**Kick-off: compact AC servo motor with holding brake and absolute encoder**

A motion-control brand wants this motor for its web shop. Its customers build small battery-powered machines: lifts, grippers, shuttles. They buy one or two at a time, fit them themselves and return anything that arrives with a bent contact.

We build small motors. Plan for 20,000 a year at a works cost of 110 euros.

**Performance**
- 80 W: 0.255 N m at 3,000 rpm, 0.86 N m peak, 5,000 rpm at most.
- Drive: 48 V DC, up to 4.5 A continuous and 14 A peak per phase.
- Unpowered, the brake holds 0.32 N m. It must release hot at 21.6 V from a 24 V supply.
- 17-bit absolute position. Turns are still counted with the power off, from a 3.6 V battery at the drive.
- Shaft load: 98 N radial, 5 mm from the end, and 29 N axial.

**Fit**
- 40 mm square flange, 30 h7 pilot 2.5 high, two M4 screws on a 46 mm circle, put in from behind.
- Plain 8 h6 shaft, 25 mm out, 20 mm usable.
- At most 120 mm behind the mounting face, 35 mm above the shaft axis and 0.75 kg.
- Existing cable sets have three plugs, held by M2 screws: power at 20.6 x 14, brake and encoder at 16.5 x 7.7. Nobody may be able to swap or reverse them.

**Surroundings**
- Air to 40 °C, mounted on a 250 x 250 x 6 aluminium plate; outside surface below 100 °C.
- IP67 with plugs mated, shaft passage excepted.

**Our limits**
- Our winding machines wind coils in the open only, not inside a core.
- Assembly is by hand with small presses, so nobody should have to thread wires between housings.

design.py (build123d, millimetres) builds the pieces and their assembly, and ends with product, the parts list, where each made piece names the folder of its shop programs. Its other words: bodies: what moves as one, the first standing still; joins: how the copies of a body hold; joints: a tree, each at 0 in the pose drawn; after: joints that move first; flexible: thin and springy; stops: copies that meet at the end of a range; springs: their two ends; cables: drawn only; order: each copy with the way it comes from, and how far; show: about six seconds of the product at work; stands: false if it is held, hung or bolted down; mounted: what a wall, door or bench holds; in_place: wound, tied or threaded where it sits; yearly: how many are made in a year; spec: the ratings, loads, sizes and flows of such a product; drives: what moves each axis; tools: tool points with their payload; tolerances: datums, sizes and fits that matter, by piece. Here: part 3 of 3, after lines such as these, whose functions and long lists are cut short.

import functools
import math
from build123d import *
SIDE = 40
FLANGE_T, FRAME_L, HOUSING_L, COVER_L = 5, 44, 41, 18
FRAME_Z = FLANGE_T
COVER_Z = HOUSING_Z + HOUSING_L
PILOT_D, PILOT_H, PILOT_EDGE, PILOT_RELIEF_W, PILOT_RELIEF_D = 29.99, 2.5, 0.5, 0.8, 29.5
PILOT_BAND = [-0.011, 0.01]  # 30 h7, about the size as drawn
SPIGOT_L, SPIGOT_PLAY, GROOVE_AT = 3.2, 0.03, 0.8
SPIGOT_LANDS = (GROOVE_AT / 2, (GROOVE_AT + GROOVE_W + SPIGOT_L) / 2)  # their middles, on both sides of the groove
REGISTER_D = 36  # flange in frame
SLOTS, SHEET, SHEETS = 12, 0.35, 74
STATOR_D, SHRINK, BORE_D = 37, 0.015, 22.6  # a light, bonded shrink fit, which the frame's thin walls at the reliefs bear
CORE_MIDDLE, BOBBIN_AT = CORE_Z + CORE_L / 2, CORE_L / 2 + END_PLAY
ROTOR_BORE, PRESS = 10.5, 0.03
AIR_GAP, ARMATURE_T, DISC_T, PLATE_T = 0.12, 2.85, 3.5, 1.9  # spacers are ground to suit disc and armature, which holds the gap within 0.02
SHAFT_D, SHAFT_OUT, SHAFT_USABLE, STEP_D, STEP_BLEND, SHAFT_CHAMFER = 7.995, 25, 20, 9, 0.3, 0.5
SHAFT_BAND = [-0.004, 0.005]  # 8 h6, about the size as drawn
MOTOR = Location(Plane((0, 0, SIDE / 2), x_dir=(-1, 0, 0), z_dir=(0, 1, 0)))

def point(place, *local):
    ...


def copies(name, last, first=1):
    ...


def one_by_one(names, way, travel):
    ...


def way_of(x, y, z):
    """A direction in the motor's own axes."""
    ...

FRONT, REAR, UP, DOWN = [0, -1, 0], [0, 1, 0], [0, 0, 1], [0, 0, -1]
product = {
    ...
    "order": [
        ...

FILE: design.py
        # The motor is built up on its shaft, whose far end stands on the press's anvil each time, so no press force passes through a bearing's balls.
        {"put": ["@rotor"]},
        # A sleeve through the flange's opening presses the front bearing's inner ring on.
        {"put": ["@flange"], "from": FRONT, "travel": 40},

        {"put": ["Snap ring-1"], "from": FRONT, "travel": 28},
        # The rotor now stands on the shaft's nose, and the stator is let down over it on guides.
        {"put": ["@stator"], "from": REAR, "travel": 95},
        # The brake is held released while it goes over the hub; a sleeve through the housing's rear hole presses the rear bearing's inner ring on.
        {"put": ["@housing"], "from": REAR, "travel": 52},
        {"put": copies("Tie bolt", 2), "from": REAR, "travel": 92},
        {"put": ["@lamp holder"], "from": REAR, "travel": 8},
        {"put": copies("Base screw", 3), "from": REAR, "travel": 14},
        {"put": ["Encoder hub-1"], "from": REAR, "travel": 12},
        {"put": ["Centre screw-1"], "from": REAR, "travel": 12},
        # Under a microscope the disc is tapped until its track runs true within 0.005 on the turning shaft; then its glue is cured.
        *one_by_one(["Code disc-1", "Count magnet-1"], REAR, 5),
        # With the lamp plugged in, the board is shifted for the best signal; then its three screws are tightened.
        {"put": ["@board"], "from": REAR, "travel": 8},
        {"put": ["Lamp plug-1"], "from": way_of(-1, 0, 0), "travel": 6},
        {"put": copies("Board screw", 3), "from": REAR, "travel": 10},
        {"put": ["Encoder plug-1"], "from": UP, "travel": 12},
        {"put": ["@cover"], "from": REAR, "travel": 20},
        {"put": copies("Cover screw", 4), "from": REAR, "travel": 24},
        {"put": copies("Cap", 2), "from": UP, "travel": 10},
        {"put": ["Label-1"], "from": [1, 0, 0], "travel": 5},
        {"put": ["Label-2"], "from": [-1, 0, 0], "travel": 5},
    ],
    "show": [{"move": {"brake": AIR_GAP}, "seconds": 0.4}, {"move": {"shaft": 1080}, "seconds": 2.2}, {"move": {"shaft": 990}, "seconds": 0.7},
             {"move": {"shaft": 900}, "seconds": 0.7}, {"move": {"shaft": 0}, "seconds": 1.8}, {"move": {"brake": 0}, "seconds": 0.4}],
    "tolerances": {
        # The shrink fit centres the stator without overstraining the frame; the spigots keep both bearing seats in line with the stator.
        "Stator frame": {"features": [{"at": [STATOR_D / 2, 0, CORE_MIDDLE - FRAME_Z], "size": "JS6"}]},
        "Yoke lamination": {"features": [{"at": [(STATOR_D + SHRINK) / 2, 0, SHEET / 2], "size": "js5"}]},
        "Brake housing": {"features": [{"at": [(STATOR_D - SPIGOT_PLAY) / 2, 0, -z], "size": "js7"} for z in SPIGOT_LANDS]},
        "Flange": {"features": [*[{"at": [(REGISTER_D - SPIGOT_PLAY) / 2, 0, FLANGE_T + z], "size": "js7"} for z in SPIGOT_LANDS],
                                {"at": [PILOT_D / 2, 0, -PILOT_H / 2], "size": PILOT_BAND}]},
        # The brass rings stay tight on the warm rotor's seat.
        "Shaft": {"features": [{"at": [(ROTOR_BORE + PRESS) / 2, 0, CORE_MIDDLE], "size": "js5"},
                               {"at": [SHAFT_D / 2, 0, SHAFT_USABLE / 2 - SHAFT_OUT], "size": SHAFT_BAND}]},
    },
    "stands": False,
    "mounted": ["Flange-1"],
    "spec": {
        "size": [SIDE, SHAFT_OUT + COVER_Z + COVER_L, None], "grams": 640, "volts": 48, "watts": 80,
        "ip": 67,  # with the plugs mated, shaft passage excepted
        "mates": [["Flange-1", "PCD 46"]],
        "loads": [{"on": "Shaft-1", "newtons": 98, "way": DOWN, "at": point(MOTOR, 0, 0, 5 - SHAFT_OUT)}, {"on": "Shaft-1", "newtons": 29, "way": REAR, "at": point(MOTOR, 0, 0, -SHAFT_OUT)},
                  {"joint": "shaft", "newton_metres": 0.86}],
    },
}
